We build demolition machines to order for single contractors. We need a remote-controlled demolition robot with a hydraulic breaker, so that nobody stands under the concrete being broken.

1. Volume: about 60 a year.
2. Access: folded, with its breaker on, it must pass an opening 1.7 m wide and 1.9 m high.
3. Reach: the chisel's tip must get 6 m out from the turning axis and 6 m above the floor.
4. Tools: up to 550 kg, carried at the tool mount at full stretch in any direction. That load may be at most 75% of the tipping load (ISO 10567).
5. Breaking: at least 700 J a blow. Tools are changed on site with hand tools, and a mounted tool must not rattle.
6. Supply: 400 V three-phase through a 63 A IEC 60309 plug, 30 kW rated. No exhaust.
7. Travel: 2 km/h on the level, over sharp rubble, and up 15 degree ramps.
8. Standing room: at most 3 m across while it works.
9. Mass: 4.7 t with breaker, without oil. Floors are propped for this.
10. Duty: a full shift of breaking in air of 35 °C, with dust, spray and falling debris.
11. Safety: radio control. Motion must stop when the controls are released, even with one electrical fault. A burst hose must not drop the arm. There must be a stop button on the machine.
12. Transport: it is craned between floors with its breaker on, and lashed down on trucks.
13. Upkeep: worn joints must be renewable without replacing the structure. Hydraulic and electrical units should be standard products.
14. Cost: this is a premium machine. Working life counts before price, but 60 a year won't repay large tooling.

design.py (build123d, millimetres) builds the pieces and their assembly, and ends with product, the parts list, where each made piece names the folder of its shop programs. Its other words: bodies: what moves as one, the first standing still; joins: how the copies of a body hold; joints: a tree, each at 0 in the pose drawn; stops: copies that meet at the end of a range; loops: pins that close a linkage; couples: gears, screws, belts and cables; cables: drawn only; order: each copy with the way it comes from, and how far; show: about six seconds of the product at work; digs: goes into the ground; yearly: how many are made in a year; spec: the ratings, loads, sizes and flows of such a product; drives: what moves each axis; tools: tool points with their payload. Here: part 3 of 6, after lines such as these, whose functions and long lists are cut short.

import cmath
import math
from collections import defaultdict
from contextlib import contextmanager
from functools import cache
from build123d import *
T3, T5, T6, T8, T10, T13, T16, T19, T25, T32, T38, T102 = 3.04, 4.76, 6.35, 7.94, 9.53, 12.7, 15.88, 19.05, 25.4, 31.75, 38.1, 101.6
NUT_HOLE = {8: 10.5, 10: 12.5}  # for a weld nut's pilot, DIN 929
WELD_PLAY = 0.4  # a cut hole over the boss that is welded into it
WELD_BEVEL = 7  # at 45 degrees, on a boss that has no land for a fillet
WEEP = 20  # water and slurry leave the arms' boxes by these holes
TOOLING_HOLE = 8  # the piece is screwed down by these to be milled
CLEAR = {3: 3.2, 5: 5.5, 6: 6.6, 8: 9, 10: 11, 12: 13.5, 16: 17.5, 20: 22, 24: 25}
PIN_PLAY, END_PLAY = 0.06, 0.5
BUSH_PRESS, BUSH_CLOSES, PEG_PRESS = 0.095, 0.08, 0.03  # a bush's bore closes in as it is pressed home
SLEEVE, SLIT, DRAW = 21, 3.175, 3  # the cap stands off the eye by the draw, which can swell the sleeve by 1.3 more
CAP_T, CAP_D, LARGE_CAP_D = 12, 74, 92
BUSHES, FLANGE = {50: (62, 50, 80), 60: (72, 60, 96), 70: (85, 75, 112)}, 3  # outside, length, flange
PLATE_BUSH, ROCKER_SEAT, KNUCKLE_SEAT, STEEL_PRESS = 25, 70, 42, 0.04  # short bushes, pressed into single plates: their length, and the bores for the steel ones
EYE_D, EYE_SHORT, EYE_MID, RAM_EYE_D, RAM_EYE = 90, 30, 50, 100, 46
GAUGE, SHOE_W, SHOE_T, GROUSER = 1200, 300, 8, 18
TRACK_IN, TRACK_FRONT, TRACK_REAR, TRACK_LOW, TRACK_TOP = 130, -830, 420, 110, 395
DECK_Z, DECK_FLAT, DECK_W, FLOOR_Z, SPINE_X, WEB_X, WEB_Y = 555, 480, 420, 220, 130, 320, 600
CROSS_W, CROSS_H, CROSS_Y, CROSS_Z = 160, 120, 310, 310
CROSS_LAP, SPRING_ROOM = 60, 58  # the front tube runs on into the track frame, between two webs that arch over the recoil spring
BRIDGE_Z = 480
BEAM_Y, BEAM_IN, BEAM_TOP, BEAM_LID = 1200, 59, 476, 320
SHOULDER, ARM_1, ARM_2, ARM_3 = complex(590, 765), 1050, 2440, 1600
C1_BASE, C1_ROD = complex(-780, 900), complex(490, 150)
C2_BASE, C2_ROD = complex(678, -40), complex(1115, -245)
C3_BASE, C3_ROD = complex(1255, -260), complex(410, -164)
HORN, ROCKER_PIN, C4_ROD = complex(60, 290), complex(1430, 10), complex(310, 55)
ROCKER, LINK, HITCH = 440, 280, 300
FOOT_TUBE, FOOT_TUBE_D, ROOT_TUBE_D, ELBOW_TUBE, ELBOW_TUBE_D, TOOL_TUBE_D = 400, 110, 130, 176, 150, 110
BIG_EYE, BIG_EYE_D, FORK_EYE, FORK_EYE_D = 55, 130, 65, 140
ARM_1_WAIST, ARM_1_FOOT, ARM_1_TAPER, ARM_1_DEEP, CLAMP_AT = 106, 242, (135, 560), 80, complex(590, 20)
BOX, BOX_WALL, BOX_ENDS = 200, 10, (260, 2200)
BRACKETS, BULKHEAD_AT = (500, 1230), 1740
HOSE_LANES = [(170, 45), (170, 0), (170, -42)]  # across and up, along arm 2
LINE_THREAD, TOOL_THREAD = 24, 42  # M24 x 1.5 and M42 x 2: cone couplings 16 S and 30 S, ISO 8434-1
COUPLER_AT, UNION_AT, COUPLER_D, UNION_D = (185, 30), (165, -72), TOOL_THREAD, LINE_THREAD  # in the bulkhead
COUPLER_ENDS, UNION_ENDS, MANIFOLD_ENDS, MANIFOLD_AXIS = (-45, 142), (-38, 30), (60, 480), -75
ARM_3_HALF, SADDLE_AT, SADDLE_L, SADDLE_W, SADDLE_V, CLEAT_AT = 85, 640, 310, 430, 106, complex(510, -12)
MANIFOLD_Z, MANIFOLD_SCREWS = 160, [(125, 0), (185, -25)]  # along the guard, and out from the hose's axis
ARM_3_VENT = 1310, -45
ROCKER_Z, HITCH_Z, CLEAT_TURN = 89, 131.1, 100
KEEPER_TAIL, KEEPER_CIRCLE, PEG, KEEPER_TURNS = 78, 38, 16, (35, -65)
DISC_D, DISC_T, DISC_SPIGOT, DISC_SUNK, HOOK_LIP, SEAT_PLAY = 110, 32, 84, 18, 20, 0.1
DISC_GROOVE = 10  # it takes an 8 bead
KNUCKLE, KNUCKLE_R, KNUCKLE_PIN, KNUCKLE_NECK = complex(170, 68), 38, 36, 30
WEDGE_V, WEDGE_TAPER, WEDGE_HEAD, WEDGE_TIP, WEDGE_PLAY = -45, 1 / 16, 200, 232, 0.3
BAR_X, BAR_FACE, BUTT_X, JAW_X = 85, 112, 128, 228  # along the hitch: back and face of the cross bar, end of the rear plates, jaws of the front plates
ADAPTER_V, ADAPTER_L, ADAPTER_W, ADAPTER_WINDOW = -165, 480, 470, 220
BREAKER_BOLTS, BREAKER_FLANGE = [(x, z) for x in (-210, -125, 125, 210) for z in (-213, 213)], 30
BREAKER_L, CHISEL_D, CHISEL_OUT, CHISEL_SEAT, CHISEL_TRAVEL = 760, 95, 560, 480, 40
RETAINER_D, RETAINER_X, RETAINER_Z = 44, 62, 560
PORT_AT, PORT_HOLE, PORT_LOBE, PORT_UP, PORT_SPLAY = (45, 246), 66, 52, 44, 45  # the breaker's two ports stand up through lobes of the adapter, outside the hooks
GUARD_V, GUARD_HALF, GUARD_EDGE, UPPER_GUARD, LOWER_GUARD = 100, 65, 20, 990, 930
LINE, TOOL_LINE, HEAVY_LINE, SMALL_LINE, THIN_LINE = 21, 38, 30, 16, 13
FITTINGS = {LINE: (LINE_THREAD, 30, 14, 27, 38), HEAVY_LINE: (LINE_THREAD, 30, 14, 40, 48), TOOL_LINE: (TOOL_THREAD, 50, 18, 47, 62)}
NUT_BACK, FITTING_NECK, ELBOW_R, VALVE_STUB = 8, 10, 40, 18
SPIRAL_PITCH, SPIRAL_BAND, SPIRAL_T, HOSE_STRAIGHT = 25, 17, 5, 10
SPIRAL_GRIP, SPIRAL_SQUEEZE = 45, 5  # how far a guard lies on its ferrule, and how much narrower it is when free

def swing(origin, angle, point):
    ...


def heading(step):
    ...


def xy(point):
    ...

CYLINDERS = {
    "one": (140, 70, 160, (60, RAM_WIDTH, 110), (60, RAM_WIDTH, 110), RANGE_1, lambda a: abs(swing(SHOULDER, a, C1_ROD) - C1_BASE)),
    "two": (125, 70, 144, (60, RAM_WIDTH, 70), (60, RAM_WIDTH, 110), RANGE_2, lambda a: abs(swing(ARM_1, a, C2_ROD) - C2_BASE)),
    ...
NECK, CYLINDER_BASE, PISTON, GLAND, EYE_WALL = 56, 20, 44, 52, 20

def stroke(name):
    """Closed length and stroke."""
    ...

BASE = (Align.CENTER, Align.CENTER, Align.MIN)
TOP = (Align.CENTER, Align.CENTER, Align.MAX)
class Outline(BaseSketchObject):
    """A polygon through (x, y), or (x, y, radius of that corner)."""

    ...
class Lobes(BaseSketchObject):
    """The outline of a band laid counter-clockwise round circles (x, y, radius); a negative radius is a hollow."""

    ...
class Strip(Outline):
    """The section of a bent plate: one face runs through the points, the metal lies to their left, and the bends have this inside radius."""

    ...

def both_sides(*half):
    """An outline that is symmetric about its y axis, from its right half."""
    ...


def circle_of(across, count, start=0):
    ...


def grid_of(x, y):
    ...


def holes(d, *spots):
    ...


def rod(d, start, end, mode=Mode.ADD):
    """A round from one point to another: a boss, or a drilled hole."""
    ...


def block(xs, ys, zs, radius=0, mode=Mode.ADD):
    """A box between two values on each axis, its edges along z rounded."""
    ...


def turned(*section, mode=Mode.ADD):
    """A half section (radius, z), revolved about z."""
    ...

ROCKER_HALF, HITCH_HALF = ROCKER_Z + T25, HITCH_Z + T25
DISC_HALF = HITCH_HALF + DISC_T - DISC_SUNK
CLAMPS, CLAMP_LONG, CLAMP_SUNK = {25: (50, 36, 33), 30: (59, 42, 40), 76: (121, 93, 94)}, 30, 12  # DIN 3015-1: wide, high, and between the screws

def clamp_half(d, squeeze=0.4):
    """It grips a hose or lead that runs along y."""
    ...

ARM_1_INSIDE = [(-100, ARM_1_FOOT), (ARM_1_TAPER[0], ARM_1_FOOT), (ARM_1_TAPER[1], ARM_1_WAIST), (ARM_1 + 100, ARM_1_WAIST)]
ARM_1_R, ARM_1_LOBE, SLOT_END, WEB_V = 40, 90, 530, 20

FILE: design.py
LINER_IN, LINER_START, LINER_OUT, LINER_BELLY = ARM_1_WAIST - T25, 200, 430, 135  # the liners come out through the front plate before it ends
LIFTING_EAR, LIFTING_HOLE = swing(ARM_1, 48, 135), 40  # it points straight back with the arm folded, and takes a 4.75 t shackle
WEB_START = C1_ROD.real + T16 / 2


def rib_weep():
    """Through web and back, just over the rib: it drains the pockets on both sides of the web."""
    rod(WEEP, (WEB_START + WEEP, 0, 0), (WEB_START + WEEP, ARM_1_DEEP, 0), Mode.SUBTRACT)


def make_arm_one_side():
    with BuildPart() as side:
        with BuildSketch(Plane.XZ):
            Strip(ARM_1_INSIDE, T13, ARM_1_R)
        extrude(amount=ARM_1_LOBE + 20, both=True)
        with BuildSketch():
            Lobes((0, 0, ARM_1_LOBE), (ARM_1, 0, ARM_1_LOBE))
            with Locations(xy(C2_BASE)):
                Circle(68)
            holes(BIG_EYE_D + WELD_PLAY, (0, 0), (ARM_1, 0))
            holes(RAM_EYE_D + WELD_PLAY, xy(C2_BASE))
        extrude(amount=2 * ARM_1_FOOT, mode=Mode.INTERSECT)
    return side.part


def make_other_arm_one_side():
    return mirror(make_arm_one_side(), Plane.XY)


def between_sides(start, end):
    """The outline, in (x, z), of a plate between the sides of arm 1."""
    half = [(start, ARM_1_FOOT), (*ARM_1_INSIDE[1], ARM_1_R), (*ARM_1_INSIDE[2], ARM_1_R + T13), (end, ARM_1_WAIST)]
    return [*half, *((p[0], -p[1], *p[2:]) for p in half[::-1])]


def make_arm_one_front():
    with BuildPart() as front:
        with BuildSketch():
            Strip([(92, ARM_1_DEEP - T10), (92, -ARM_1_DEEP), (SLOT_END, -ARM_1_DEEP)], T10, 22)
        extrude(amount=ARM_1_FOOT, both=True)
        with BuildSketch(Plane.XZ):
            Outline(*between_sides(80, ARM_1))
            with Locations((SLOT_END, 0)):
                RectangleRounded(100, 64, 8, mode=Mode.SUBTRACT)  # under cylinder 2
                with GridLocations(0, 2 * LINER_IN + T25, 1, 2):
                    Rectangle(2 * (SLOT_END - LINER_OUT + 1.5), T25 + WELD_PLAY, mode=Mode.SUBTRACT)
        extrude(amount=ARM_1_LOBE, both=True, mode=Mode.INTERSECT)
        low = ARM_1_DEEP - T10 - WEEP
        rod(WEEP, (0, low, 0), (LINER_START, low, 0), Mode.SUBTRACT)  # it drains the foot, where that lies lowest with the arm parked
    return front.part


def make_arm_one_back():
    with BuildPart() as back:
        with BuildSketch(Plane.XZ.offset(T10 - ARM_1_DEEP)):
            Outline(*between_sides(96, 920))
        extrude(amount=-T10)
        rib_weep()
    return back.part


def make_arm_one_web():
    with BuildPart() as web:
        block((WEB_START, 895), (WEB_V, WEB_V + T10), (-LINER_IN, LINER_IN))
        rib_weep()
    return web.part


def make_arm_one_liner():
    """Two straight webs under the lugs carry the moment past the slot, from cylinder 1's pin to cylinder 2's. Their tails run out where it is small."""
    inside = ARM_1_DEEP - T10
    with BuildPart() as liner:
        with BuildSketch():
            Outline((LINER_START, -inside), (LINER_OUT, -inside), (LINER_OUT, -ARM_1_DEEP), (640, -LINER_BELLY, 300), (755, -115, 60), (915, 35), (915, inside),
                    (LINER_START, inside), (LINER_START, inside - 12), (LINER_OUT, 0, 25), (LINER_START, 12 - inside))
            holes(RAM_EYE_D + WELD_PLAY, xy(C2_BASE))
        extrude(amount=T25)
    return liner.part


def make_arm_one_doubler():
    with BuildPart() as doubler:
        with BuildSketch():
            Lobes((ARM_1, 0, ARM_1_LOBE - 4), (825, -10, 68))
            Lobes((ARM_1, 0, ARM_1_LOBE - 6), (*xy(LIFTING_EAR), 46))
            holes(LIFTING_HOLE, xy(LIFTING_EAR))
            holes(BIG_EYE_D + WELD_PLAY, (ARM_1, 0))
        extrude(amount=T25)
    return doubler.part


def make_arm_one_boss():
    with BuildPart() as boss:  # it fills the foot out to the end of its eye
        with BuildSketch():
            Circle(ARM_1_LOBE - 4)
            holes(BIG_EYE_D + WELD_PLAY, (0, 0))
        extrude(amount=T38)
    return boss.part

def make_arm_one_rib():
    """Between the liners, under cylinder 1's pin: it closes the box."""
    with BuildPart() as rib:
        with BuildSketch(Plane.YZ.offset(C1_ROD.real)):
            Rectangle(2 * (ARM_1_DEEP - T10), 2 * LINER_IN)
        extrude(amount=T16 / 2, both=True)
    return rib.part


def make_arm_one_lug():
    with BuildPart() as lug:
        with BuildSketch():
            Lobes((880, ARM_1_DEEP, 0), (880, ARM_1_DEEP + 6, 0), (*xy(C1_ROD), 70), (C1_ROD.real - 200, ARM_1_DEEP + 6, 0), (C1_ROD.real - 200, ARM_1_DEEP, 0))
            holes(RAM_EYE_D + WELD_PLAY, xy(C1_ROD))
        extrude(amount=T25)
    return lug.part


CLAMP_HOLES = [(45, 21), (79, 21), (120, 38), (161, 21)]  # out from the arm, and the hose's diameter
CLAMP_BOLTS, CLAMP_END, JAW_H, JAW_T = (20, 186), 198, 28, 20


def make_clamp_bed():
    with BuildPart() as bed:
        with BuildSketch():
            Outline((0, -JAW_H), (0, -JAW_H - 40), (CLAMP_END, -JAW_H - 28, 8), (CLAMP_END, -JAW_H))
        extrude(amount=T19 / 2, both=True)
        for x in CLAMP_BOLTS:
            rod(8, (x, -JAW_H, 0), (x, -JAW_H - 18, 0), Mode.SUBTRACT)
            rod(6.8, (x, -JAW_H, 0), (x, -JAW_H - 22, 0), Mode.SUBTRACT)
    return bed.part


def make_clamp_jaw():
    """Two of them pinch the hoses, which are laid in from the side."""
    with BuildPart() as jaw:
        with BuildSketch():
            Outline((8, 0), (CLAMP_END, 0), (CLAMP_END, JAW_H), (8, JAW_H))
            for x, d in CLAMP_HOLES:
                holes(d - 0.5, (x, 0))
        extrude(amount=JAW_T / 2, both=True)
        for x in CLAMP_BOLTS:
            rod(CLEAR[8], (x, 0, 0), (x, JAW_H, 0), Mode.SUBTRACT)
    return jaw.part


def make_clamp_bar():
    with BuildPart() as bar:
        block((8, CLAMP_END), (-12, 12), (0, T10), 4)
        for x in CLAMP_BOLTS:
            rod(CLEAR[8], (x, 0, 0), (x, 0, T10), Mode.SUBTRACT)
    return bar.part


# ---------------------------------------------------------------- arm 2

ROOT_R, ROOT_LAP, ROOT_TAIL = 88, 80, 220  # the cheeks lap inside the tube, and the wrap's tails outside it
ROOT_FACE = BOX / 2 - BOX_WALL - WELD_PLAY / 2
ROOT_LEAN = math.degrees(math.atan2(BOX / 2, BOX_ENDS[0]) - math.asin((ROOT_R - T8) / math.hypot(BOX / 2, BOX_ENDS[0])))


def make_arm_two_tube():
    with BuildPart() as tube:
        with BuildSketch(Plane.YZ.offset(BOX_ENDS[0])):
            RectangleRounded(BOX, BOX, 2 * BOX_WALL)
            RectangleRounded(BOX - 2 * BOX_WALL, BOX - 2 * BOX_WALL, BOX_WALL, mode=Mode.SUBTRACT)
        extrude(amount=BOX_ENDS[1] - BOX_ENDS[0])
    return tube.part


def make_root_cheek():
    start, tongue = BOX_ENDS[0], BOX / 2 - 2 * BOX_WALL
    with BuildPart() as cheek:
        with BuildSketch():
            Lobes((start, -BOX / 2, 0), (start, BOX / 2, 0), (0, 0, ROOT_R - T8))
            Outline((start, -tongue), (start + ROOT_LAP, -tongue, 20), (start + ROOT_LAP, tongue, 20), (start, tongue))
            holes(ROOT_TUBE_D + WELD_PLAY, (0, 0))
        extrude(amount=T13)
    return cheek.part


def make_root_wrap():
    """It lies on the cheeks' edges and runs on along the tube in two tapered tails, with a fillet all round."""
    start, end, half, high = BOX_ENDS[0], BOX_ENDS[0] + ROOT_TAIL, ROOT_FACE - T8, BOX / 2 + 0.1
    nose = start - high / math.tan(math.radians(ROOT_LEAN))
    with BuildPart() as wrap:
        with BuildSketch():
            Strip([(end, -high), (start, -high), (nose, 0), (start, high), (end, high)], T8, ROOT_R - T8)
        extrude(amount=half, both=True)
        with BuildSketch(Plane.XZ):
            Outline((-BOX, -half), (start + 5, -half), (end, -30, 25), (end, 30, 25), (start + 5, half), (-BOX, half))
        extrude(amount=BOX, both=True, mode=Mode.INTERSECT)
        rod(30, *(xy(swing(0, ROOT_LEAN, complex(50, up))) for up in (0, BOX)), Mode.SUBTRACT)  # for the grease gun
        rod(WEEP, *(xy(swing(0, -ROOT_LEAN, complex(40, -down))) for down in (0, BOX)), Mode.SUBTRACT)  # it drains the box while the arm points up
    return wrap.part


def make_arm_two_end():
    with BuildPart() as end:
        block((-BOX / 2 + 5, BOX / 2 - 5), (-BOX / 2 + 5, BOX / 2 - 5), (0, T8), 15)
        low = BOX_WALL + 0.75 * WEEP - BOX / 2
        rod(WEEP, (0, low, 0), (0, low, T8), Mode.SUBTRACT)  # it drains the box while the arm points down
    return end.part


def make_lifting_ring():
    """Its saddle stands on z = 0, and the ring lies folded along x."""
    with BuildPart() as ring:  # the ring is drawn as part of its saddle
        with BuildSketch(Plane.XZ):
            Outline((-32, 0), (32, 0), (18, 38, 14), (-18, 38, 14))
        extrude(amount=25, both=True)
        with BuildSketch(Plane.XY.offset(5)):
            Outline((-11, -56, 22), (120, -56, 55), (120, 56, 55), (-11, 56, 22))
            Outline((11, -34, 4), (98, -34, 33), (98, 34, 33), (11, 34, 4), mode=Mode.SUBTRACT)
        extrude(amount=22)
    return ring.part


def make_arm_two_cheek():
    with BuildPart() as cheek:
        with BuildSketch():
            Lobes((900, -45, 18), (*xy(C2_ROD), 69), (*xy(C3_BASE), 69), (1530, -20, 28), (1150, -35, 50))
            holes(RAM_EYE_D + WELD_PLAY, xy(C2_ROD), xy(C3_BASE))
        extrude(amount=T16)
    return cheek.part


def make_fork_plate():
    with BuildPart() as fork:
        with BuildSketch():
            Lobes((1950, -58, 16), (BOX_ENDS[1], -40, 50), (ARM_2, 0, 88), (BOX_ENDS[1], 40, 50), (1950, 58, 16), (2085, 0, -30))
            holes(FORK_EYE_D + WELD_PLAY, (ARM_2, 0))
        extrude(amount=T25)
    return fork.part


def make_hose_bracket():
    with BuildPart() as bracket:
        with BuildSketch():
            Outline((BOX / 2, 76), (BOX / 2, 26), (128, 26, 6), (128, -80, 8), (212, -80, 8), (212, 92, 8), (125, 92))
            with Locations((HOSE_LANES[1][0], 4)):
                RectangleRounded(62, 140, 25, mode=Mode.SUBTRACT)  # a one-inch hose's fitting, 58 across corners, goes through
        extrude(amount=T10 / 2, both=True)
    return bracket.part


def make_bulkhead_plate():
    with BuildPart() as plate:
        with BuildSketch():
            Outline((BOX / 2, -100), (265, -100, 25), (265, BOX / 2), (BOX / 2, BOX / 2))
            holes(COUPLER_D + 0.5, COUPLER_AT)
            holes(UNION_D + 0.5, UNION_AT)
            holes(18, (205, -72), (240, -72), *((x, -32) for x in (135, 170, 205, 240)), (240, 5))  # spare
        extrude(amount=T8 / 2, both=True)
    return plate.part


def bulkhead_fitting(d, long, flats, *body):
    """Its thread goes through the plate to a nut, and a hose is screwed to each end."""
    with BuildPart() as fitting:
        turned((d / 4, -long), (d / 2 - 1, -long), (d / 2, 1 - long), (d / 2, 0), (flats / 2 - 1, 0), (flats / 2 - 1, 12), *body, (d / 4, body[-1][1]))
        add(plain_nut(d, flats, 12))
    return fitting.part


def make_bulkhead_coupler():
    return bulkhead_fitting(COUPLER_D, -COUPLER_ENDS[0], 50, (22, 14), (22, 60), (27.5, 60, 2), (27.5, 105, 2), (23, 105), (23, 118), (TOOL_THREAD / 2, 118), (TOOL_THREAD / 2, COUPLER_ENDS[1]))


def make_bulkhead_union():
    return bulkhead_fitting(UNION_D, -UNION_ENDS[0], 32, (LINE_THREAD / 2, 12), (LINE_THREAD / 2, UNION_ENDS[1]))


def make_coupling_shield():
    with BuildPart() as shield:
        with BuildSketch():
            Outline((-190, 50), (190, 50), (190, 210, 10), (90, 300, 10), (-190, 300, 10))
            holes(12, *((x, y) for x in (60, 120) for y in (170, 230)))
        extrude(amount=T5)
    return shield.part


# ---------------------------------------------------------------- arm 3

ARM_3_IN, TIP_R, SADDLE_R, HOOD_V = ARM_3_HALF - T8, 72, 600, 420


def make_arm_three_side():
    with BuildPart() as side:
        with BuildSketch():
            Lobes((ARM_3, 0, TIP_R + 6), (SADDLE_AT, SADDLE_V + SADDLE_R, -SADDLE_R), (*xy(HORN), 70), (0, 0, 98), (130, -290, -195), (*xy(C3_ROD), 64), (740, -402, -300))
            Lobes((*xy(HORN), 69), (55, HOOD_V - 38, 45), (0, 0, 97))
            holes(ELBOW_TUBE_D + WELD_PLAY, (0, 0))
            holes(TOOL_TUBE_D + WELD_PLAY, xy(ROCKER_PIN), (ARM_3, 0))
            holes(EYE_D + WELD_PLAY, xy(HORN), xy(C3_ROD))
            with Locations(ARM_3_VENT):
                SlotOverall(70, 10, mode=Mode.SUBTRACT)  # it vents and drains the box
        extrude(amount=T8)
    return side.part


def arm_three_plate(points, radius=20, nipple=None):
    with BuildPart() as plate:
        with BuildSketch():
            Strip(points, T8, radius)
        extrude(amount=ARM_3_IN, both=True)
        if nipple:
            rod(24, *nipple, Mode.SUBTRACT)  # for the grease gun
    return plate.part


def make_arm_three_front():
    return arm_three_plate([(ARM_3 - 1, TIP_R + 2), (SADDLE_AT, SADDLE_V - 6), (-45, 125)])


def make_arm_three_back():
    knee, end = complex(740, -96), complex(ARM_3 - 1, -TIP_R)
    return arm_three_plate([(55, -76), xy(knee), xy(end)], nipple=(xy(ROCKER_PIN), xy(swing(ROCKER_PIN, heading(end - knee), -120j))))


def make_arm_three_nose():
    return arm_three_plate([(ARM_3, -TIP_R), (ARM_3 + TIP_R - 4, -TIP_R), (ARM_3 + TIP_R - 4, TIP_R + 2), (ARM_3, TIP_R + 2)], 30, ((ARM_3, 0), (ARM_3 + 120, 0)))


def make_horn_cap():
    return arm_three_plate([(150, HOOD_V), (22, HOOD_V), (-86, 38)], 30)  # it is bent on over the guard's end


def make_hose_cleat():
    with BuildPart() as cleat:
        with BuildSketch():
            RectangleRounded(70, 36, 4)
            holes(6, *circle_of(CLAMPS[30][2], 2))
        extrude(amount=T16)
    return cleat.part


def make_hose_clamp():
    return clamp_half(30)


GUARD_SCREWS = [(x, side * (MANIFOLD_Z + out)) for x, out in MANIFOLD_SCREWS for side in (-1, 1)]
MANIFOLD_HOLES = sorted({(x, side * out) for x, out in MANIFOLD_SCREWS for side in (-1, 1)})


def make_coupling_guard():
    """Its web lies on z = 0, across the edges of the arm's sides."""
    half, deep = SADDLE_W / 2, 150
    with BuildPart() as guard:
        with BuildSketch(Plane.YZ):
            Strip([(half, -deep), (half, T5), (-half, T5), (-half, -deep)], T5, 12)
        extrude(amount=SADDLE_L)
        with BuildSketch(Plane.XZ):
            Outline((0, T5), (0, -75, 50), (60, -deep, 50), (SADDLE_L, -deep, 15), (SADDLE_L, T5))
        extrude(amount=half, both=True, mode=Mode.INTERSECT)
        for x, y in GUARD_SCREWS:
            rod(CLEAR[10], (x, y, 0), (x, y, T5), Mode.SUBTRACT)
    return guard.part


def make_tool_manifold():
    """Shut-off valve with a flat-face coupler pair under it."""
    with BuildPart() as manifold:
        block((90, 260), (-35, 35), (-110, 0), 4)
        for d, start, end in ((TOOL_THREAD, MANIFOLD_ENDS[0], 90), (36, 260, 325), (52, 325, 390), (46, 390, 415), (52, 415, 455), (TOOL_THREAD, 455, MANIFOLD_ENDS[1])):
            rod(d, (start, 0, MANIFOLD_AXIS), (end, 0, MANIFOLD_AXIS))
        for x, y in MANIFOLD_HOLES:
            rod(10, (x, y, 0), (x, y, -25), Mode.SUBTRACT)
    return manifold.part


# ---------------------------------------------------------------- guards over cylinder 4

LOWER_IN, LOWER_V, GIB = GUARD_HALF + 1, GUARD_V + 1, 12


def make_upper_guard():
    with BuildPart() as guard:
        with BuildSketch(Plane.YZ.offset(-20)):
            Strip([(GUARD_EDGE, -GUARD_HALF), (GUARD_V, -GUARD_HALF), (GUARD_V, GUARD_HALF), (GUARD_EDGE, GUARD_HALF)], T5, 10)
        extrude(amount=UPPER_GUARD + 20)
        block((-30, 120), (0, 50), (-GUARD_HALF, GUARD_HALF), 0, Mode.SUBTRACT)
    return guard.part


def make_guard_ear():
    with BuildPart() as ear:
        with BuildSketch():
            Lobes((120, GUARD_EDGE, 0), (120, 50, 0), (-20, 50, 0), (0, 0, 48))
            holes(50.5, (0, 0))
        extrude(amount=T5)
    return ear.part


def make_lower_guard():
    """From the link pin at x = 0 back toward the horn."""
    out, web = LOWER_IN + T5, LOWER_V + T5
    with BuildPart() as guard:
        with BuildSketch(Plane.YZ.offset(-LOWER_GUARD)):
            Strip([(GUARD_EDGE - 1, -out), (web, -out), (web, out), (GUARD_EDGE - 1, out)], T5, 10)
        extrude(amount=LOWER_GUARD - 65)
        with BuildSketch():
            Outline((-300, 0), (0, 0), (0, 60), (-220, 60))
        extrude(amount=out, both=True, mode=Mode.SUBTRACT)
    return guard.part


def make_guard_gib():
    with BuildPart() as gib:  # hooks behind the upper guard's flange
        Box(80, GIB, T6, align=(Align.MIN, Align.MIN, Align.MAX))
    return gib.part


CROSSBAR_IN, CROSSBAR_V, CROSSBAR_R, CROSSBAR_WRAP = ROCKER_HALF + DRAW + 1, 48, 76, (12, 138)  # the shell is rolled about a point over the link pin, and clears the rockers' noses
GUSSET_V, GUSSET_KNEE, GUSSET_TIP = LOWER_V + T5, complex(-92, 84), complex(-205, 52)
GUARD_RIB = complex(-62, 84), complex(-205, 42)


def make_guard_gusset():
    """It flares from the channel's web to the whole width of the crossbar."""
    edge = -math.sqrt(CROSSBAR_R**2 - (GUSSET_V - CROSSBAR_V) ** 2)
    with BuildPart() as gusset:
        with BuildSketch(Plane((0, GUSSET_V, 0), x_dir=(0, 0, 1), z_dir=(0, 1, 0))):
            Outline(*both_sides((CROSSBAR_IN + T19, edge), (CROSSBAR_IN + T19, edge - 10, 4), (GUSSET_KNEE.imag, GUSSET_KNEE.real, 110), (GUSSET_TIP.imag, GUSSET_TIP.real, 10)))
        extrude(amount=T6)
    return gusset.part


def make_guard_rib():
    with BuildPart() as rib:
        with BuildSketch(Plane.XY.offset(-T6 / 2)):
            Outline((0, 0), (135, 0), (135, 4), (25, 15, 60), (0, 9))
        extrude(amount=T6)
    return rib.part


def make_guard_crossbar():
    """A rolled shell, which meets the ground first."""
    start, end = CROSSBAR_WRAP
    corner = cmath.rect(CROSSBAR_R / math.cos(math.radians(end - start) / 2), math.radians(start + end) / 2)
    with BuildPart() as bar:
        with BuildSketch():
            Strip([xy(swing(0, start, CROSSBAR_R - 10j)), xy(corner), xy(swing(0, end, CROSSBAR_R + 5j))], T8, CROSSBAR_R - T8)
        extrude(amount=CROSSBAR_IN, both=True)
    return bar.part


def make_crossbar_end():
    with BuildPart() as end:
        with BuildSketch():
            Lobes((0, 0, 52), (0, CROSSBAR_V, CROSSBAR_R))
            holes(CAP_D + 0.6, (0, 0))  # it turns on the link pin's cap
        extrude(amount=T19)
    return end.part


# ---------------------------------------------------------------- rocker, link, hitch and tool

KEEPERS = list(zip((0, C4_ROD), KEEPER_TURNS))
PEG_SPOTS = [xy(swing(pin, turn, KEEPER_TAIL)) for pin, turn in KEEPERS]


def make_rocker():
    with BuildPart() as rocker:
        with BuildSketch():
            Lobes((0, 0, 72), (157, -72, -62), (270, 5, 52), (ROCKER, 0, 80), (230, -185, 338))
            holes(ROCKER_SEAT, (0, 0), xy(C4_ROD))
            holes(60, (ROCKER, 0))
            holes(PEG - PEG_PRESS, *PEG_SPOTS)
        extrude(amount=T25)
    return rocker.part


def make_keeper():
    with BuildPart() as keeper:
        with BuildSketch():
            Lobes((0, 0, 46), (KEEPER_TAIL, 0, 27))
            holes(PEG + 1.5, (KEEPER_TAIL, 0))
        extrude(amount=T13)
        with Locations(*((x, y, T13) for x, y in circle_of(KEEPER_CIRCLE, 3))):
            CounterSinkHole(CLEAR[10] / 2, 11.2, counter_sink_angle=90)
    return keeper.part


def make_peg():
    with BuildPart() as peg:
        Cylinder(PEG / 2, 30, align=BASE)
        chamfer(peg.edges().filter_by(GeomType.CIRCLE), 1.6)
    return peg.part


LINK_IN = 50


def make_link_side():
    with BuildPart() as side:
        with BuildSketch():
            Outline((0, -45), (LINK, -45), (LINK, 45), (0, 45))
            holes(TOOL_TUBE_D + WELD_PLAY, (0, 0), (LINK, 0))
        extrude(amount=T16)
    return side.part


def make_link_web():
    start = math.sqrt((TOOL_TUBE_D / 2) ** 2 - 30**2) + 0.2
    with BuildPart() as web:
        block((start, LINK - start), (30, 30 + T10), (-LINK_IN, LINK_IN))
    return web.part


# The hitch is a knee. Driven in between the rear half's cross bar and the front half's jaws, the wedge straightens it and spreads its discs hard into
# the tool's hooks, and has 40 mm left to go, or 1.5 at the discs. With the wedge out it folds 45 degrees, to 226 over the pins, and the front discs pass the hooks' lips.
WEDGE_TOP, WEDGE_T, LAP_PLAY = WEDGE_V + T19 / 2 + WEDGE_PLAY, T19 - 2 * WEDGE_PLAY, 0.25
LOCK_XS, LOCK_Z, LOCK_V, LOCK_STEP, LOCK_PIN, LOCK_GRIP = (146, 166), -202, 33, 8, 8, 89  # the lock pin goes through a lug on the hitch and through the wedge
LOCK_LUG, LOCK_SLOT, LOCK_SLOTS, LOCK_HOLE = (118, 194, -240), 12, 20, 9  # back, front and tip of the lug; width and pitch of its two slots; the pin drops freely through the wedge
WEDGE_HOLES = [(LOCK_XS[k % 2], LOCK_Z + LOCK_STEP * k) for k in range(-2, 6)]  # wherever the wedge is tight, one of them lies under a slot of the lug
HOOK_X, HOOK_SCREWS, HOOK_OUT, HOOK_TOP = (HITCH - SEAT_PLAY) / 2, [(-200, -125), (0, -125), (200, -125)], 125, 96
REAR_HOLLOW, FRONT_HOLLOW, HEEL_V, HEEL_GAP = (80, 135, -60), (268, 152, -86), 90, 1.4  # the plates' backs sweep up to the knuckle


def wedge_face(z):
    return BAR_FACE - z * WEDGE_TAPER, z


def make_hitch_rear():
    with BuildPart() as rear:
        with BuildSketch():
            Lobes((0, 0, 62), (BUTT_X, -56, 0), (BUTT_X - 2, HEEL_V - 1, 2), REAR_HOLLOW)
            Outline((BAR_X, -70), (BUTT_X, -70), (BUTT_X, WEDGE_TOP), (BAR_X, WEDGE_TOP), mode=Mode.SUBTRACT)
            holes(DISC_SPIGOT + WELD_PLAY, (0, 0))
        extrude(amount=T25)
    return rear.part


def make_hitch_front():
    x, y = xy(KNUCKLE)
    with BuildPart() as front:
        with BuildSketch():
            Lobes((HITCH, 0, 62), FRONT_HOLLOW, (x, y, KNUCKLE_R), (JAW_X - 14, -18, -14), (JAW_X + 6, WEDGE_V - 10, 6))
            Lobes((x, y, KNUCKLE_R), (BUTT_X + HEEL_GAP + 4, HEEL_V - 3, 4))  # the heel stops it short of dead centre
            holes(DISC_SPIGOT + WELD_PLAY, (HITCH, 0))
            holes(KNUCKLE_SEAT, (x, y))
        extrude(amount=T25)
    return front.part


def make_knuckle_plate():
    low = WEDGE_TOP + 13
    with BuildPart() as knuckle:
        with BuildSketch():
            Lobes((BAR_X - 3, low, 10), (155, low, 10), (*xy(KNUCKLE), KNUCKLE_R), REAR_HOLLOW, (68, 62, 10))
            holes(KNUCKLE_NECK, xy(KNUCKLE))
        extrude(amount=T25)
    return knuckle.part


def make_knuckle_pin():
    """Its screw draws the shoulder against the knuckle plate, whose outer face lies at z = 0."""
    r, neck, start, core = (KNUCKLE_PIN - PIN_PLAY) / 2, (KNUCKLE_NECK - PIN_PLAY) / 2, -2 * T25, 4.25
    with BuildPart() as pin:
        turned((0, start), (r - 1, start), (r, start + 1), (r, -T25), (neck, -T25), (neck, -2), (neck - 1, -1), (5, -1), (5, -22), (core, -22), (core, -27), (0, -27 - core * math.tan(math.radians(20))))
    return pin.part


def make_hitch_disc():
    """Welded into the hitch in two grooves, which keep the beads clear of the bush's flange inside and of the hook outside; the pin's cap lies sunk in it."""
    end, seat, r, spigot, shoulder = T25 + DISC_T, DISC_HALF - HITCH_Z, CAP_D / 2 + 2, DISC_SPIGOT / 2, DISC_D / 2 - DISC_GROOVE
    with BuildPart() as disc:
        turned((30, 1), (31, 0), (spigot - WELD_BEVEL, 0), (spigot, WELD_BEVEL), (spigot, T25), (shoulder, T25), (DISC_D / 2, T25 + DISC_GROOVE), (DISC_D / 2, end - 2), (DISC_D / 2 - 2, end),
               (r, end), (r, seat), (31, seat), (30, seat - 1))
    return disc.part


def make_hitch_bar():
    with BuildPart() as bar:
        with BuildSketch():
            Outline((BAR_X, -HITCH_HALF), wedge_face(-HITCH_HALF), wedge_face(HITCH_HALF), (BAR_X, HITCH_HALF))
        extrude(amount=T19 / 2, both=True)
    return bar.part


def make_wedge_guide():
    with BuildPart() as guide:
        block((BAR_X + 7, BAR_X + 60), (1 - HITCH_Z, HITCH_Z - 1), (0, T6), 5)
    return guide.part


def wedge_plate(t):
    with BuildPart() as wedge:
        with BuildSketch():
            Outline((*wedge_face(-WEDGE_TIP), 8), (LOCK_LUG[1] - 8, -WEDGE_TIP, 15), (LOCK_LUG[1] - 8, -195, 15), (JAW_X, -175, 15), (JAW_X, WEDGE_HEAD, 5), (*wedge_face(WEDGE_HEAD), 5))
            holes(LOCK_HOLE, *WEDGE_HOLES)
        extrude(amount=t / 2, both=True)
    return wedge.part


def make_wedge():
    """Hardened, and ground on both faces to slide between its guides."""
    return wedge_plate(WEDGE_T)


def make_lock_lug():
    root, (back, front, tip) = -HITCH_HALF - T25, LOCK_LUG
    with BuildPart() as lug:
        with BuildSketch():
            Outline((back, root), (back, tip, 24), (front, tip, 10), (front, root))
            with Locations(*((sum(LOCK_XS) / 2, LOCK_Z - LOCK_SLOTS * k) for k in (0, 1))):
                SlotCenterToCenter(LOCK_XS[1] - LOCK_XS[0] + 10, LOCK_SLOT, mode=Mode.SUBTRACT)
        extrude(amount=T8)
    return lug.part


BAIL_WIRE, BAIL_DEEP, BAIL_HINGE, LOCK_HEAD = 4, 62, 6, 8


def make_wedge_pin():
    r, tip = LOCK_PIN / 2, -LOCK_GRIP - 12
    with BuildPart() as pin:
        turned((0, tip), (r - 1.2, tip), (r, tip + 1.2), (r, 0), (LOCK_HEAD, 0), (LOCK_HEAD, 2 * BAIL_HINGE, 1), (0, 2 * BAIL_HINGE))
        rod(BAIL_WIRE + 0.1, (-LOCK_HEAD, 0, BAIL_HINGE), (LOCK_HEAD, 0, BAIL_HINGE), Mode.SUBTRACT)
    return pin.part


def make_wedge_pin_ring():
    """The spring bail: from the pin's head round the edges of lug and wedge, and its eye is hooked over the pin's tip."""
    low, eye = -LOCK_GRIP - BAIL_WIRE / 2, (LOCK_PIN + BAIL_WIRE) / 2
    with BuildPart() as ring:
        with BuildLine(Plane.XZ):
            FilletPolyline((-LOCK_HEAD, BAIL_HINGE), (BAIL_DEEP, BAIL_HINGE), (BAIL_DEEP, low), (eye + 0.2, low), radius=24)
        with BuildSketch(Plane.YZ.offset(-LOCK_HEAD)):
            with Locations((0, BAIL_HINGE)):
                Circle(BAIL_WIRE / 2 - 0.02)
        sweep()
        with Locations((0, 0, low)):
            Torus(eye, BAIL_WIRE / 2)
    return ring.part


def make_hook_plate():
    x, seat = HITCH / 2, (DISC_D + SEAT_PLAY) / 2
    with BuildPart() as hooks:
        with BuildSketch():
            Outline(*both_sides((ADAPTER_L / 2 - 10, ADAPTER_V), (x + HOOK_OUT, -60, 200), (x + HOOK_OUT, HOOK_TOP, HOOK_TOP + 4), (x - HOOK_LIP, HOOK_TOP, 20), (x - HOOK_LIP, seat + 2, 3), (HOOK_X, seat), (HOOK_X, -seat), (x - 60, -seat - 3, 10), (x - 85, -92, 25)))
            holes(2 * seat, (-HOOK_X, 0), (HOOK_X, 0))
            holes(TOOLING_HOLE, *HOOK_SCREWS)
        extrude(amount=T32)
    return hooks.part


def make_hook_cheek():
    """It closes the hook's outer side, over the disc's rim, and backs its throat."""
    with BuildPart() as cheek:
        with BuildSketch():
            Circle(HOOK_TOP - 8)
            holes(92, (-6, 0))
            Rectangle(200, 200, align=(Align.MAX, Align.CENTER), mode=Mode.SUBTRACT)
        extrude(amount=T13)
    return cheek.part


def adapter_outline(lobe):
    (x, y), long, wide = PORT_AT, ADAPTER_L / 2, ADAPTER_W / 2
    side = [(long, wide, 15), (x + lobe, wide, 10), (x + lobe, y + lobe, lobe - 1), (x - lobe, y + lobe, lobe - 1), (x - lobe, wide, 10), (-long, wide, 15)]
    return [*side, *((u, -v, r) for u, v, r in side[::-1])]


PORTS = [(PORT_AT[0], side * PORT_AT[1]) for side in (-1, 1)]


def make_adapter_plate():
    with BuildPart() as plate:
        with BuildSketch():
            Outline(*adapter_outline(PORT_LOBE))
            holes(ADAPTER_WINDOW, (0, 0))
            holes(PORT_HOLE, *PORTS)
            holes(20, *BREAKER_BOLTS)
        extrude(amount=T25)
    return plate.part


def make_breaker():
    """The one-piece body, from its flange at z = 0 to the nose; x lies along the hitch."""
    sections = [(BREAKER_FLANGE, 400, 220, 30), (320, 350, 236, 40), (490, 250, 214, 46), (630, 214, 200, 54)]  # z, high, wide, chamfer
    (left, right), (start, end), face = (-110, 70), (120, 300), 160  # the housings of accumulator and control valve
    x, z = (left + right) / 2, (start + end) / 2
    with BuildPart() as breaker:
        for level, high, wide, corner in sections:
            with BuildSketch(Plane.XY.offset(level)):
                Outline(*both_sides((high / 2 - corner, -wide / 2), (high / 2, corner - wide / 2), (high / 2, wide / 2 - corner), (high / 2 - corner, wide / 2)))
        loft(ruled=True)
        turned((0, 582), (92, 582), (128, 640, 10), (128, BREAKER_L - 40), (122, BREAKER_L - 40), (122, BREAKER_L - 32), (128, BREAKER_L - 32), (128, BREAKER_L - 14), (112, BREAKER_L),
               (76, BREAKER_L), (76, BREAKER_L - 6), (68, BREAKER_L - 6), (68, BREAKER_L + 4), (0, BREAKER_L + 4))  # the nose collar, and the chisel's bush
        with BuildSketch():
            Outline(*adapter_outline(PORT_HOLE / 2 + 8))
        extrude(amount=BREAKER_FLANGE)
        for rib in (-167, 167):  # between the bolts
            with BuildSketch(Plane.YZ.offset(rib - 11)):
                Outline(*both_sides((ADAPTER_W / 2 - 8, BREAKER_FLANGE), (ADAPTER_W / 2 - 8, BREAKER_FLANGE + 16, 10), (70, 190)))
            extrude(amount=22)
        with BuildSketch(Plane.XZ):  # wear ribs along the taper
            for side in (-1, 1):
                Outline((side * 84, 330, 8), (side * 106, 330, 8), (side * 62, 515, 8), (side * 40, 515, 8))
        extrude(amount=126, both=True)
        with BuildSketch(Plane.XZ):
            with Locations((x, z)):
                RectangleRounded(right - left, end - start, 24)
        extrude(amount=face, both=True)
        with BuildSketch(Plane.XZ):
            with Locations((x, z)):
                RectangleRounded(right - left - 16, end - start - 16, 18)
        extrude(amount=face + 14, both=True)
        rod(84, (x, -face - 26, z), (x, face + 26, z))
        with BuildSketch(Plane.XZ):
            with Locations(*((x + u, z + v) for u, v in grid_of(124, 124) + circle_of(124, 4))):
                RegularPolygon(12, 6, major_radius=False)
        extrude(amount=face + 24, both=True)
        for u, v in PORTS:
            rod(TOOL_THREAD, (u, v, -PORT_UP), (u, v, 0))
            rod(58, (u, v, 20 - PORT_UP), (u, v, 0))
            rod(70, (u, v, 0), (u, v, 95))
            rod(56, (u, v, 62), (u, 0, 62))
            rod(TOOL_THREAD / 2, (u, v, -PORT_UP), (u, v, 0), Mode.SUBTRACT)
        rod(CHISEL_D + 0.3, (0, 0, CHISEL_SEAT), (0, 0, BREAKER_L + 4), Mode.SUBTRACT)
        rod(RETAINER_D, (RETAINER_X, -116, RETAINER_Z), (RETAINER_X, 116, RETAINER_Z))  # the pin that keeps the chisel in
        for u, v in BREAKER_BOLTS:
            rod(CLEAR[20], (u, v, 0), (u, v, BREAKER_FLANGE), Mode.SUBTRACT)
    return breaker.part


def make_chisel():
    tip = BREAKER_L + CHISEL_OUT
    with BuildPart() as chisel:
        turned((0, CHISEL_SEAT + CHISEL_TRAVEL), (CHISEL_D / 2, CHISEL_SEAT + CHISEL_TRAVEL), (CHISEL_D / 2, tip - 110, 60), (10, tip, 8), (0, tip))
        with BuildSketch(Plane.XZ):
            with Locations((RETAINER_X, RETAINER_Z + CHISEL_TRAVEL / 2)):
                SlotCenterToCenter(CHISEL_TRAVEL, RETAINER_D + 0.4, rotation=90)
        extrude(amount=CHISEL_D, both=True, mode=Mode.SUBTRACT)
    return chisel.part


# ---------------------------------------------------------------- hose fittings and spiral guards, bought


def fitting_long(d):
    """From the tip of the stub that it is screwed to, to where the hose leaves it."""
    return NUT_BACK + FITTING_NECK + FITTINGS[d][4]


def swivel_nut(d):
    thread, flats, deep, *_ = FITTINGS[d]
    with BuildPart() as nut:
        with BuildSketch(Plane.XY.offset(-deep)):
            RegularPolygon(flats / 2, 6, major_radius=False)
        extrude(amount=deep + NUT_BACK)
        turned((thread / 2, -deep), (flats * 0.48, -deep), (flats * 0.6, 2 - deep), (flats * 0.6, NUT_BACK - 4), (flats * 0.45, NUT_BACK), (0, NUT_BACK), (0, 0), (thread / 2, 0), mode=Mode.INTERSECT)
    return nut.part


def ferrule(d):
    """Swaged on to the hose, in three bands."""
    r, long = FITTINGS[d][3] / 2, FITTINGS[d][4]
    bands = [point for k in (1, 2, 3) for z in [k * long / 4] for point in ((r, z - 3), (r - 1, z - 1.5), (r - 1, z + 1.5), (r, z + 3))]
    with BuildPart() as sleeve:
        turned((0, 0), (r - 3, 0), (r, 3), *bands, (r, long), (0, long))
    return sleeve.part


def hose_fitting(d):
    with BuildPart() as fitting:
        add(swivel_nut(d))
        rod(0.75 * FITTINGS[d][0], (0, 0, NUT_BACK), (0, 0, NUT_BACK + FITTING_NECK))
        add(Pos(0, 0, NUT_BACK + FITTING_NECK) * ferrule(d))
        rod(FITTINGS[d][0] / 2, (0, 0, 0), (0, 0, fitting_long(d)), Mode.SUBTRACT)
    return fitting.part


def make_line_fitting():
    return hose_fitting(LINE)


def make_heavy_line_fitting():
    return hose_fitting(HEAVY_LINE)


def make_tool_line_fitting():
    return hose_fitting(TOOL_LINE)


ELBOW_END = Pos(ELBOW_R, 0, NUT_BACK + 2) * Rot(0, PORT_SPLAY, 0) * Pos(-ELBOW_R, 0, FITTING_NECK / 2)  # where the ferrule begins


def make_tool_line_elbow():
    """It turns the hose out, past the wedge and its lug."""
    with BuildPart() as elbow:
        with BuildSketch(Plane.XY.offset(NUT_BACK + 2)):
            Circle(0.375 * TOOL_THREAD)
        revolve(axis=Axis((ELBOW_R, 0, NUT_BACK + 2), (0, 1, 0)), revolution_arc=PORT_SPLAY)
        rod(0.75 * TOOL_THREAD, (0, 0, NUT_BACK), (0, 0, NUT_BACK + 2))
        rod(0.75 * TOOL_THREAD, (ELBOW_END * Pos(0, 0, -FITTING_NECK / 2)).position, ELBOW_END.position)
        add(swivel_nut(TOOL_LINE))
        add(ELBOW_END * ferrule(TOOL_LINE))
    return elbow.part


def curve(points, first, last):
    return Edge.make_spline([Vector(point) for point in points], tangents=[Vector(first).normalized(), Vector(last).normalized()], scale=False)


# The guarded stretches of the left hoses: the loop under the elbow on arm 2, the tool's line up arm 3 from its manifold, and the bow on the breaker
LOOP_WAY = curve([(BULKHEAD_AT + T8 / 2 + UNION_ENDS[1] + fitting_long(HEAVY_LINE) + HOSE_STRAIGHT, UNION_AT[1], -UNION_AT[0]), (2125, -155, -335), (2095, -270, -415), (1960, -415, -355), (1975, -500, -255), (2175, -545, -190)],
                 (1, 0, 0), (1, 0, -0.1))
DROP_WAY = curve([(MANIFOLD_ENDS[0] - fitting_long(TOOL_LINE) - HOSE_STRAIGHT, MANIFOLD_Z, MANIFOLD_AXIS), (-125, MANIFOLD_Z + 12, MANIFOLD_AXIS), (-330, MANIFOLD_Z + 42, -85), (-540, MANIFOLD_Z + 52, -135)], (-1, 0, 0), (-1, 0, -0.3))
BREAKER_PORTS = [Plane((x, y, -PORT_UP), x_dir=(0, y, 0), z_dir=(0, 0, -1)).location for x, y in PORTS]
BOW_WAY = curve([(BREAKER_PORTS[0] * ELBOW_END * Pos(0, 0, FITTINGS[TOOL_LINE][4] + HOSE_STRAIGHT)).position, (-5, -365, -225), (-130, -385, -320), (-260, -335, -325)], (0, -1, -1), (-1, 0.7, 0.45))

def spiral_guard(way, d):
    """A flat band of hard polyurethane. Its first turns are sprung open over the ferrule and grip it with some 45 N; the guard weighs 2 to 5 N."""
    each, start, free = 16, SPIRAL_BAND / 2 - SPIRAL_GRIP - HOSE_STRAIGHT, FITTINGS[d][3] - SPIRAL_SQUEEZE
    steps, out, rails = each * int((way.length - start) / SPIRAL_PITCH), Plane(way @ 0, z_dir=way % 0).x_dir, []
    for k in range(steps + 1):
        along = start + k * SPIRAL_PITCH / each
        share, opened = max(along, 0) / way.length, min(max(1 - along / SPIRAL_PITCH, 0), 1)
        r = (free + opened * (SPIRAL_SQUEEZE - 0.5)) / 2
        ahead = way % share
        centre = way @ share + ahead * min(along, 0)
        out = (out - ahead * out.dot(ahead)).normalized().rotate(Axis((0, 0, 0), ahead), 360 / each)
        rails.append([centre + out * (r + up) + ahead * side * SPIRAL_BAND / 2 for up, side in ((0, -1), (0, 1), (SPIRAL_T, 1), (SPIRAL_T, -1))])
    with BuildPart() as guard:
        sides = []
        for turn in range(0, steps, each):
            edges = [Edge.make_spline(list(rail), parameters=list(range(each + 1))) for rail in zip(*rails[turn:turn + each + 1])]
            sides += [Face.make_surface_from_curves(a, b) for a, b in zip(edges, edges[1:] + edges[:1])]
        add(Solid(Shell([*sides, *(Face(Wire.make_polygon(end)) for end in (rails[0], rails[-1]))])))
    return guard.part


def make_left_loop_spiral():
    return spiral_guard(LOOP_WAY, HEAVY_LINE)


def make_right_loop_spiral():
    return spiral_guard(LOOP_WAY.mirror(Plane.XY), HEAVY_LINE)


def make_left_arm_spiral():
    return spiral_guard(DROP_WAY, TOOL_LINE)


def make_right_arm_spiral():
    return spiral_guard(DROP_WAY.mirror(Plane.XZ), TOOL_LINE)


def make_left_tool_spiral():
    return spiral_guard(BOW_WAY, TOOL_LINE)


def make_right_tool_spiral():
    return spiral_guard(BOW_WAY.mirror(Plane.XZ), TOOL_LINE)


# ---------------------------------------------------------------- fasteners

HEXAGONS = {8: (13, 5.3), 10: (16, 6.4), 12: (18, 7.5), 16: (24, 10), 20: (30, 12.5), 24: (36, 15)}


def shank(d, length):
    turned((0, 0), (d / 2, 0), (d / 2, 0.6 - length), (d / 2 - 0.6, -length), (0, -length))


def key_socket(flats, top, deep):
    with BuildSketch(Plane.XY.offset(top)) as socket:
        RegularPolygon(flats / 2, 6, major_radius=False)
    extrude(socket.sketch, -deep, mode=Mode.SUBTRACT)


def hexagon_bolt(d, length):
    flats, high = HEXAGONS[d]
    with BuildPart() as bolt:
        with BuildSketch():
            RegularPolygon(flats / 2, 6, major_radius=False)
        extrude(amount=high)
        turned((0, 0), (flats, 0), (flats, high - flats * 0.3), (flats * 0.48, high), (0, high), mode=Mode.INTERSECT)
        shank(d, length)
    return bolt.part


def socket_screw(d, length):
    head, key = {5: (8.5, 4), 6: (10, 5), 12: (18, 10), 16: (24, 14)}[d]
    with BuildPart() as screw:
        turned((0, 0), (head / 2, 0), (head / 2, 0.9 * d), (head / 2 - 0.1 * d, d), (0, d))
        key_socket(key, d, 0.55 * d)
        shank(d, length)
    return screw.part


def button_screw(d, length):
    head, key = {3: (5.7, 2), 6: (10.5, 4), 8: (14, 5), 10: (17.5, 6)}[d]
    with BuildPart() as screw:
        turned((0, 0), (head / 2, 0), (head / 2, 0.08 * d), (0.62 * d, 0.45 * d, 0.5 * d), (0.38 * d, 0.55 * d), (0, 0.55 * d))
        key_socket(key, 0.55 * d, 0.33 * d)
        shank(d, length)
    return screw.part


def make_keeper_screw():
    with BuildPart() as screw:
        turned((0, 0), (11.2, 0), (5, -6.2), (5, -29), (4, -30), (0, -30))
        key_socket(6, 0, 4.4)
    return screw.part


def plain_nut(d, flats, high):
    with BuildPart() as nut:
        with BuildSketch():
            RegularPolygon(flats / 2, 6, major_radius=False)
            holes(d, (0, 0))
        extrude(amount=high)
    return nut.part


def weld_nut(d, flats, high, pilot):
    with BuildPart() as nut:
        add(plain_nut(d, flats, high))
        turned((d / 2, 0), (NUT_HOLE[d] / 2 - 0.03, 0), (NUT_HOLE[d] / 2 - 0.03, -pilot), (d / 2, -pilot))
    return nut.part


def make_weld_nut():
    return weld_nut(10, 17, 8, 1.15)


def make_small_weld_nut():
    return weld_nut(8, 14, 6.5, 0.9)


def make_aerial_nut():
    return plain_nut(12, 17, 5)


def make_gland_nut():
    return plain_nut(32, 40, 6)


def make_ring_nut():
    return plain_nut(16, 24, 14.8)


def make_coupler_nut():
    return plain_nut(COUPLER_D, 55, 11)


def make_union_nut():
    return plain_nut(UNION_D, 32, 8)


def make_weld_stud():
    with BuildPart() as stud:
        Cylinder(3, 12, align=BASE)
        Cylinder(3.75, 1, align=BASE)
    return stud.part


LOCK_WASHER, PENNY_WASHER = 3.4, 3


def washer(bore, across, thick):
    with BuildPart() as ring:
        Cylinder(across / 2, thick, align=BASE)
        Cylinder(bore / 2, thick, align=BASE, mode=Mode.SUBTRACT)
    return ring.part


def make_lock_washer():
    return washer(21.4, 30.7, LOCK_WASHER)


def make_penny_washer():
    return washer(10.5, 40, PENNY_WASHER)


def make_set_screw():
    with BuildPart() as screw:
        shank(10, 20)
        key_socket(5, 0, 6)
    return screw.part


def make_grease_nipple():
    with BuildPart() as nipple:  # DIN 71412 A
        Cylinder(5, 5.5, align=TOP)
        chamfer(nipple.edges().group_by(Axis.Z)[0], 0.6)
        with BuildSketch():
            RegularPolygon(5.5, 6, major_radius=False, rotation=30)
        extrude(amount=3)
        turned((0, 3), (3, 3), (2.45, 4.4), (2.45, 5.8), (3.25, 6.8), (3.25, 7.9), (1.6, 10.5), (0, 10.5))
        with Locations((0, 0, 10.5)):
            Cylinder(1, 1, mode=Mode.SUBTRACT)
            with Locations((0, 0, -0.9)):
                Sphere(0.9)  # the ball that closes it
        rod(2.5, (0, 0, -5.5), (0, 0, 3), Mode.SUBTRACT)
    return nipple.part

# ---------------------------------------------------------------- where each copy goes, in the order of assembly

AT, BODIES, STEPS = defaultdict(list), defaultdict(list), [[]]
JOINS, JOINTS, LOOPS, COUPLES, DRIVES, STOPS = [], [], [], [], [], []
X, Y, Z = Vector(1, 0, 0), Vector(0, 1, 0), Vector(0, 0, 1)
WORLD, FLIP = Location(), Rot(180, 0, 0)
ACROSS, FORWARD, REARWARD = Plane.YZ.location, Plane.XZ.location, Plane((0, 0, 0), x_dir=-X, z_dir=Y).location
ARM = Plane((0, 0, 0), x_dir=-Y, z_dir=-X).location


def at(point=0, angle=0, z=0):
    return Pos(point.real, point.imag, z) * Rot(0, 0, angle)


def way(frame, direction):
    return (frame * Pos(direction)).position - frame.position


def listed(vector):
    return [round(c, 5) + 0.0 for c in vector]


def outward(frame, z):
    """One on each side of the frame's xy plane, facing out."""
    return [frame * Pos(0, 0, z), frame * FLIP * Pos(0, 0, z)]


def plates(frame, z, t):
    """Two like plates, their inner faces at +z and -z."""
    return [frame * Pos(0, 0, z), frame * Pos(0, 0, -z - t)]


def spots(frame, points, z=0):
    return [frame * Pos(x, y, z) for x, y in points]


def place(name, body, *frames):
    copies = [f"{name}-{len(AT[name]) + k + 1}" for k in range(len(frames))]
    AT[name] += frames
    BODIES[body] += copies
    return copies


def step(copies, comes, travel):
    STEPS[-1].append({"put": copies, "from": listed(comes.normalized()), "travel": round(travel)})


def put(name, body, frames, comes=Z, travel=60):
    """Places copies and fits them; comes is the way that they come from, in their own axes, or one such way for each."""
    frames = frames if isinstance(frames, list) else [frames]
    copies, alike = place(name, body, *frames), defaultdict(list)
    for k, (copy, frame) in enumerate(zip(copies, frames)):
        alike[tuple(listed(way(frame, comes[k] if isinstance(comes, list) else comes)))].append(copy)
    for direction, some in alike.items():
        step(some, Vector(direction), travel) if STEPS[-1] else STEPS[-1].append({"put": some})
    return copies


def unit(frame, comes, travel, *parts):
    """The parts (name, body) of one bought unit."""
    copies = [place(name, body, frame)[0] for name, body in parts]
    step(copies, way(frame, comes), travel)
    return copies


@contextmanager
def group(name, comes=Z, travel=0, path=()):
    STEPS.append([])
    yield
    steps = STEPS.pop()
    STEPS[-1].append({"group": name, "steps": steps})
    if path:
        STEPS[-1].append({"put": ["@" + name], "path": [listed(move) for move in path]})
    else:
        step(["@" + name], comes, travel) if len(STEPS[-1]) > 1 else STEPS[-1].append({"put": ["@" + name]})


def join(how, some, others):
    """Each copy to its counterpart; the shorter list is gone through again."""
    JOINS.extend([some[k % len(some)], others[k % len(others)], how] for k in range(max(len(some), len(others))))
    return some


def weld(some, *others):  # MAG fillets
    for other in others:
        join("weld", some, other)
    return some


def joint(name, on, moves, frame, ends=None, drawn=0, kind="hinge", axis=Z, **words):
    JOINTS.append({"name": name, "type": kind, "on": on, "moves": moves, "at": listed(frame.position), "axis": listed(way(frame, axis)), **words})
    if ends:
        JOINTS[-1]["range"] = [round(end - drawn, 2) for end in ends]


def loop(one, other, frame):
    LOOPS.append({"between": [one, other], "at": listed(frame.position), "axis": listed(way(frame, Z))})


def drive(name, by, rated, peak, speed):  # a cylinder's "brake" is its load-holding valve
    DRIVES.append({"joint": name, "by": by, "rated": rated, "peak": peak, "speed": speed, "brake": True})


def bolts(size, body, frames):
    return put(size, body, frames, Z, int(size.split("x")[-1]) + 5)


def eyes(name, body, frame, half, length, walls):
    """Two eyes from outside, through the walls; half is taken over them."""
    return weld(put(name, body, outward(frame, half - length), Z, length + 10), walls)


SIZE_OF = {50: "Small", 60: "Middle", 70: "Large"}


def nipple(body, frame, across, travel=30):
    put("Grease nipple", body, frame * Pos(across / 2, 0, 0) * Rot(0, 90, 0), Z, travel)


def bushes(d, body, frame, length, tube, across, travel=30):
    join("press", put(f"{SIZE_OF[d]} bush", body, outward(frame, length / 2), Z, BUSHES[d][1] + 5), tube)
    nipple(body, frame, across, travel)


def caps(d, body, frame, half, seats):
    join("press", put(f"{SIZE_OF[d]} sleeve", body, outward(frame, half), Z, SLEEVE + 10), seats)
    put("Large cap" if d == 70 else "Small cap", body, outward(frame, half + DRAW), Z, 30)
    bolts("Bolt M24x50", body, outward(frame, half + DRAW + CAP_T))


def pivot(pin, d, body, frame, half, seats, comes=Z):
    put(pin, body, frame, comes, 2 * half + 10)
    caps(d, body, frame, half, seats)


def split_clamp(name, d, body, frames):
    """The upper halves and the screws; frames lie on the face that the lower halves stand on."""
    _, high, screws = CLAMPS[d]
    put(name, body, [f * Pos(0, 0, high / 2) for f in frames])
    bolts(f"Screw M6x{5 * (high // 5)}", body, [s for f in frames for s in spots(f, circle_of(screws, 2), high - CLAMP_SUNK)])


def aimed(base, tip):
    """At base, with x toward tip."""
    return Plane(base.position, x_dir=(tip.position - base.position).normalized(), z_dir=way(base, Z)).location


def cylinder(kind, piece, name, base, tip, on, to, comes):
    frame, length, (closed, travel) = aimed(base, tip), (tip.position - base.position).length, stroke(kind)
    ends = {"barrel": frame, "rod": frame * Pos(length, 0, 0)}
    with group(name, way(frame, comes), 420):
        STEPS[-1].append({"put": (copies := [place(f"{piece} {part}", f"{name} {part}", end)[0] for part, end in ends.items()])})
        for (part, end), (pin, _, angle) in zip(ends.items(), CYLINDERS[kind][3:5]):
            nipple(f"{name} {part}", end * Rot(0, 0, angle), pin + 2 * EYE_WALL)
    joint(f"{name} swing", on, f"{name} barrel", base)
    joint(f"{name} stroke", f"{name} barrel", f"{name} rod", frame, (closed, closed + travel), length, "slide", X)
    loop(f"{name} rod", to, tip)
    return copies


SIDES = {"left": 1, "right": -1}
APART = [Z, -Z]
TRACK = {side: ACROSS * Pos(0, 0, s * GAUGE / 2) for side, s in SIDES.items()}
BEAMS = {"front": Pos(0, -BEAM_Y, 0) * FORWARD, "rear": Pos(0, BEAM_Y, 0) * REARWARD}
CORNERS = {f"{end} {side}": Pos(0, y, 0) * (FORWARD if s > 0 else REARWARD) for end, y in (("front", -BEAM_Y), ("rear", BEAM_Y)) for side, s in SIDES.items()}
FACING_OUT = ("front left", "rear right")  # their z points away from the tracks

# Lower frame
floor = put("Frame floor", "frame", Pos(0, 0, FLOOR_Z))
spines = weld(put("Spine web", "frame", plates(ACROSS, SPINE_X, T10), Y, 400), floor)
side_webs = weld(put("Side web", "frame", plates(ACROSS, WEB_X, T10), Y, 400), floor)
front_tube, rear_tube = (weld(put(name, "frame", ACROSS * Pos(y, CROSS_Z), Z, 1000), spines + side_webs) for name, y in (("Front cross tube", -CROSS_Y), ("Cross tube", CROSS_Y)))
weld(put("Cross tube end", "frame", outward(ACROSS * Pos(-CROSS_Y, CROSS_Z), GAUGE / 2 - TRACK_IN + CROSS_LAP)), front_tube)
weld(put("Swivel bridge", "frame", Pos(0, 0, BRIDGE_Z), Z, 100), spines)
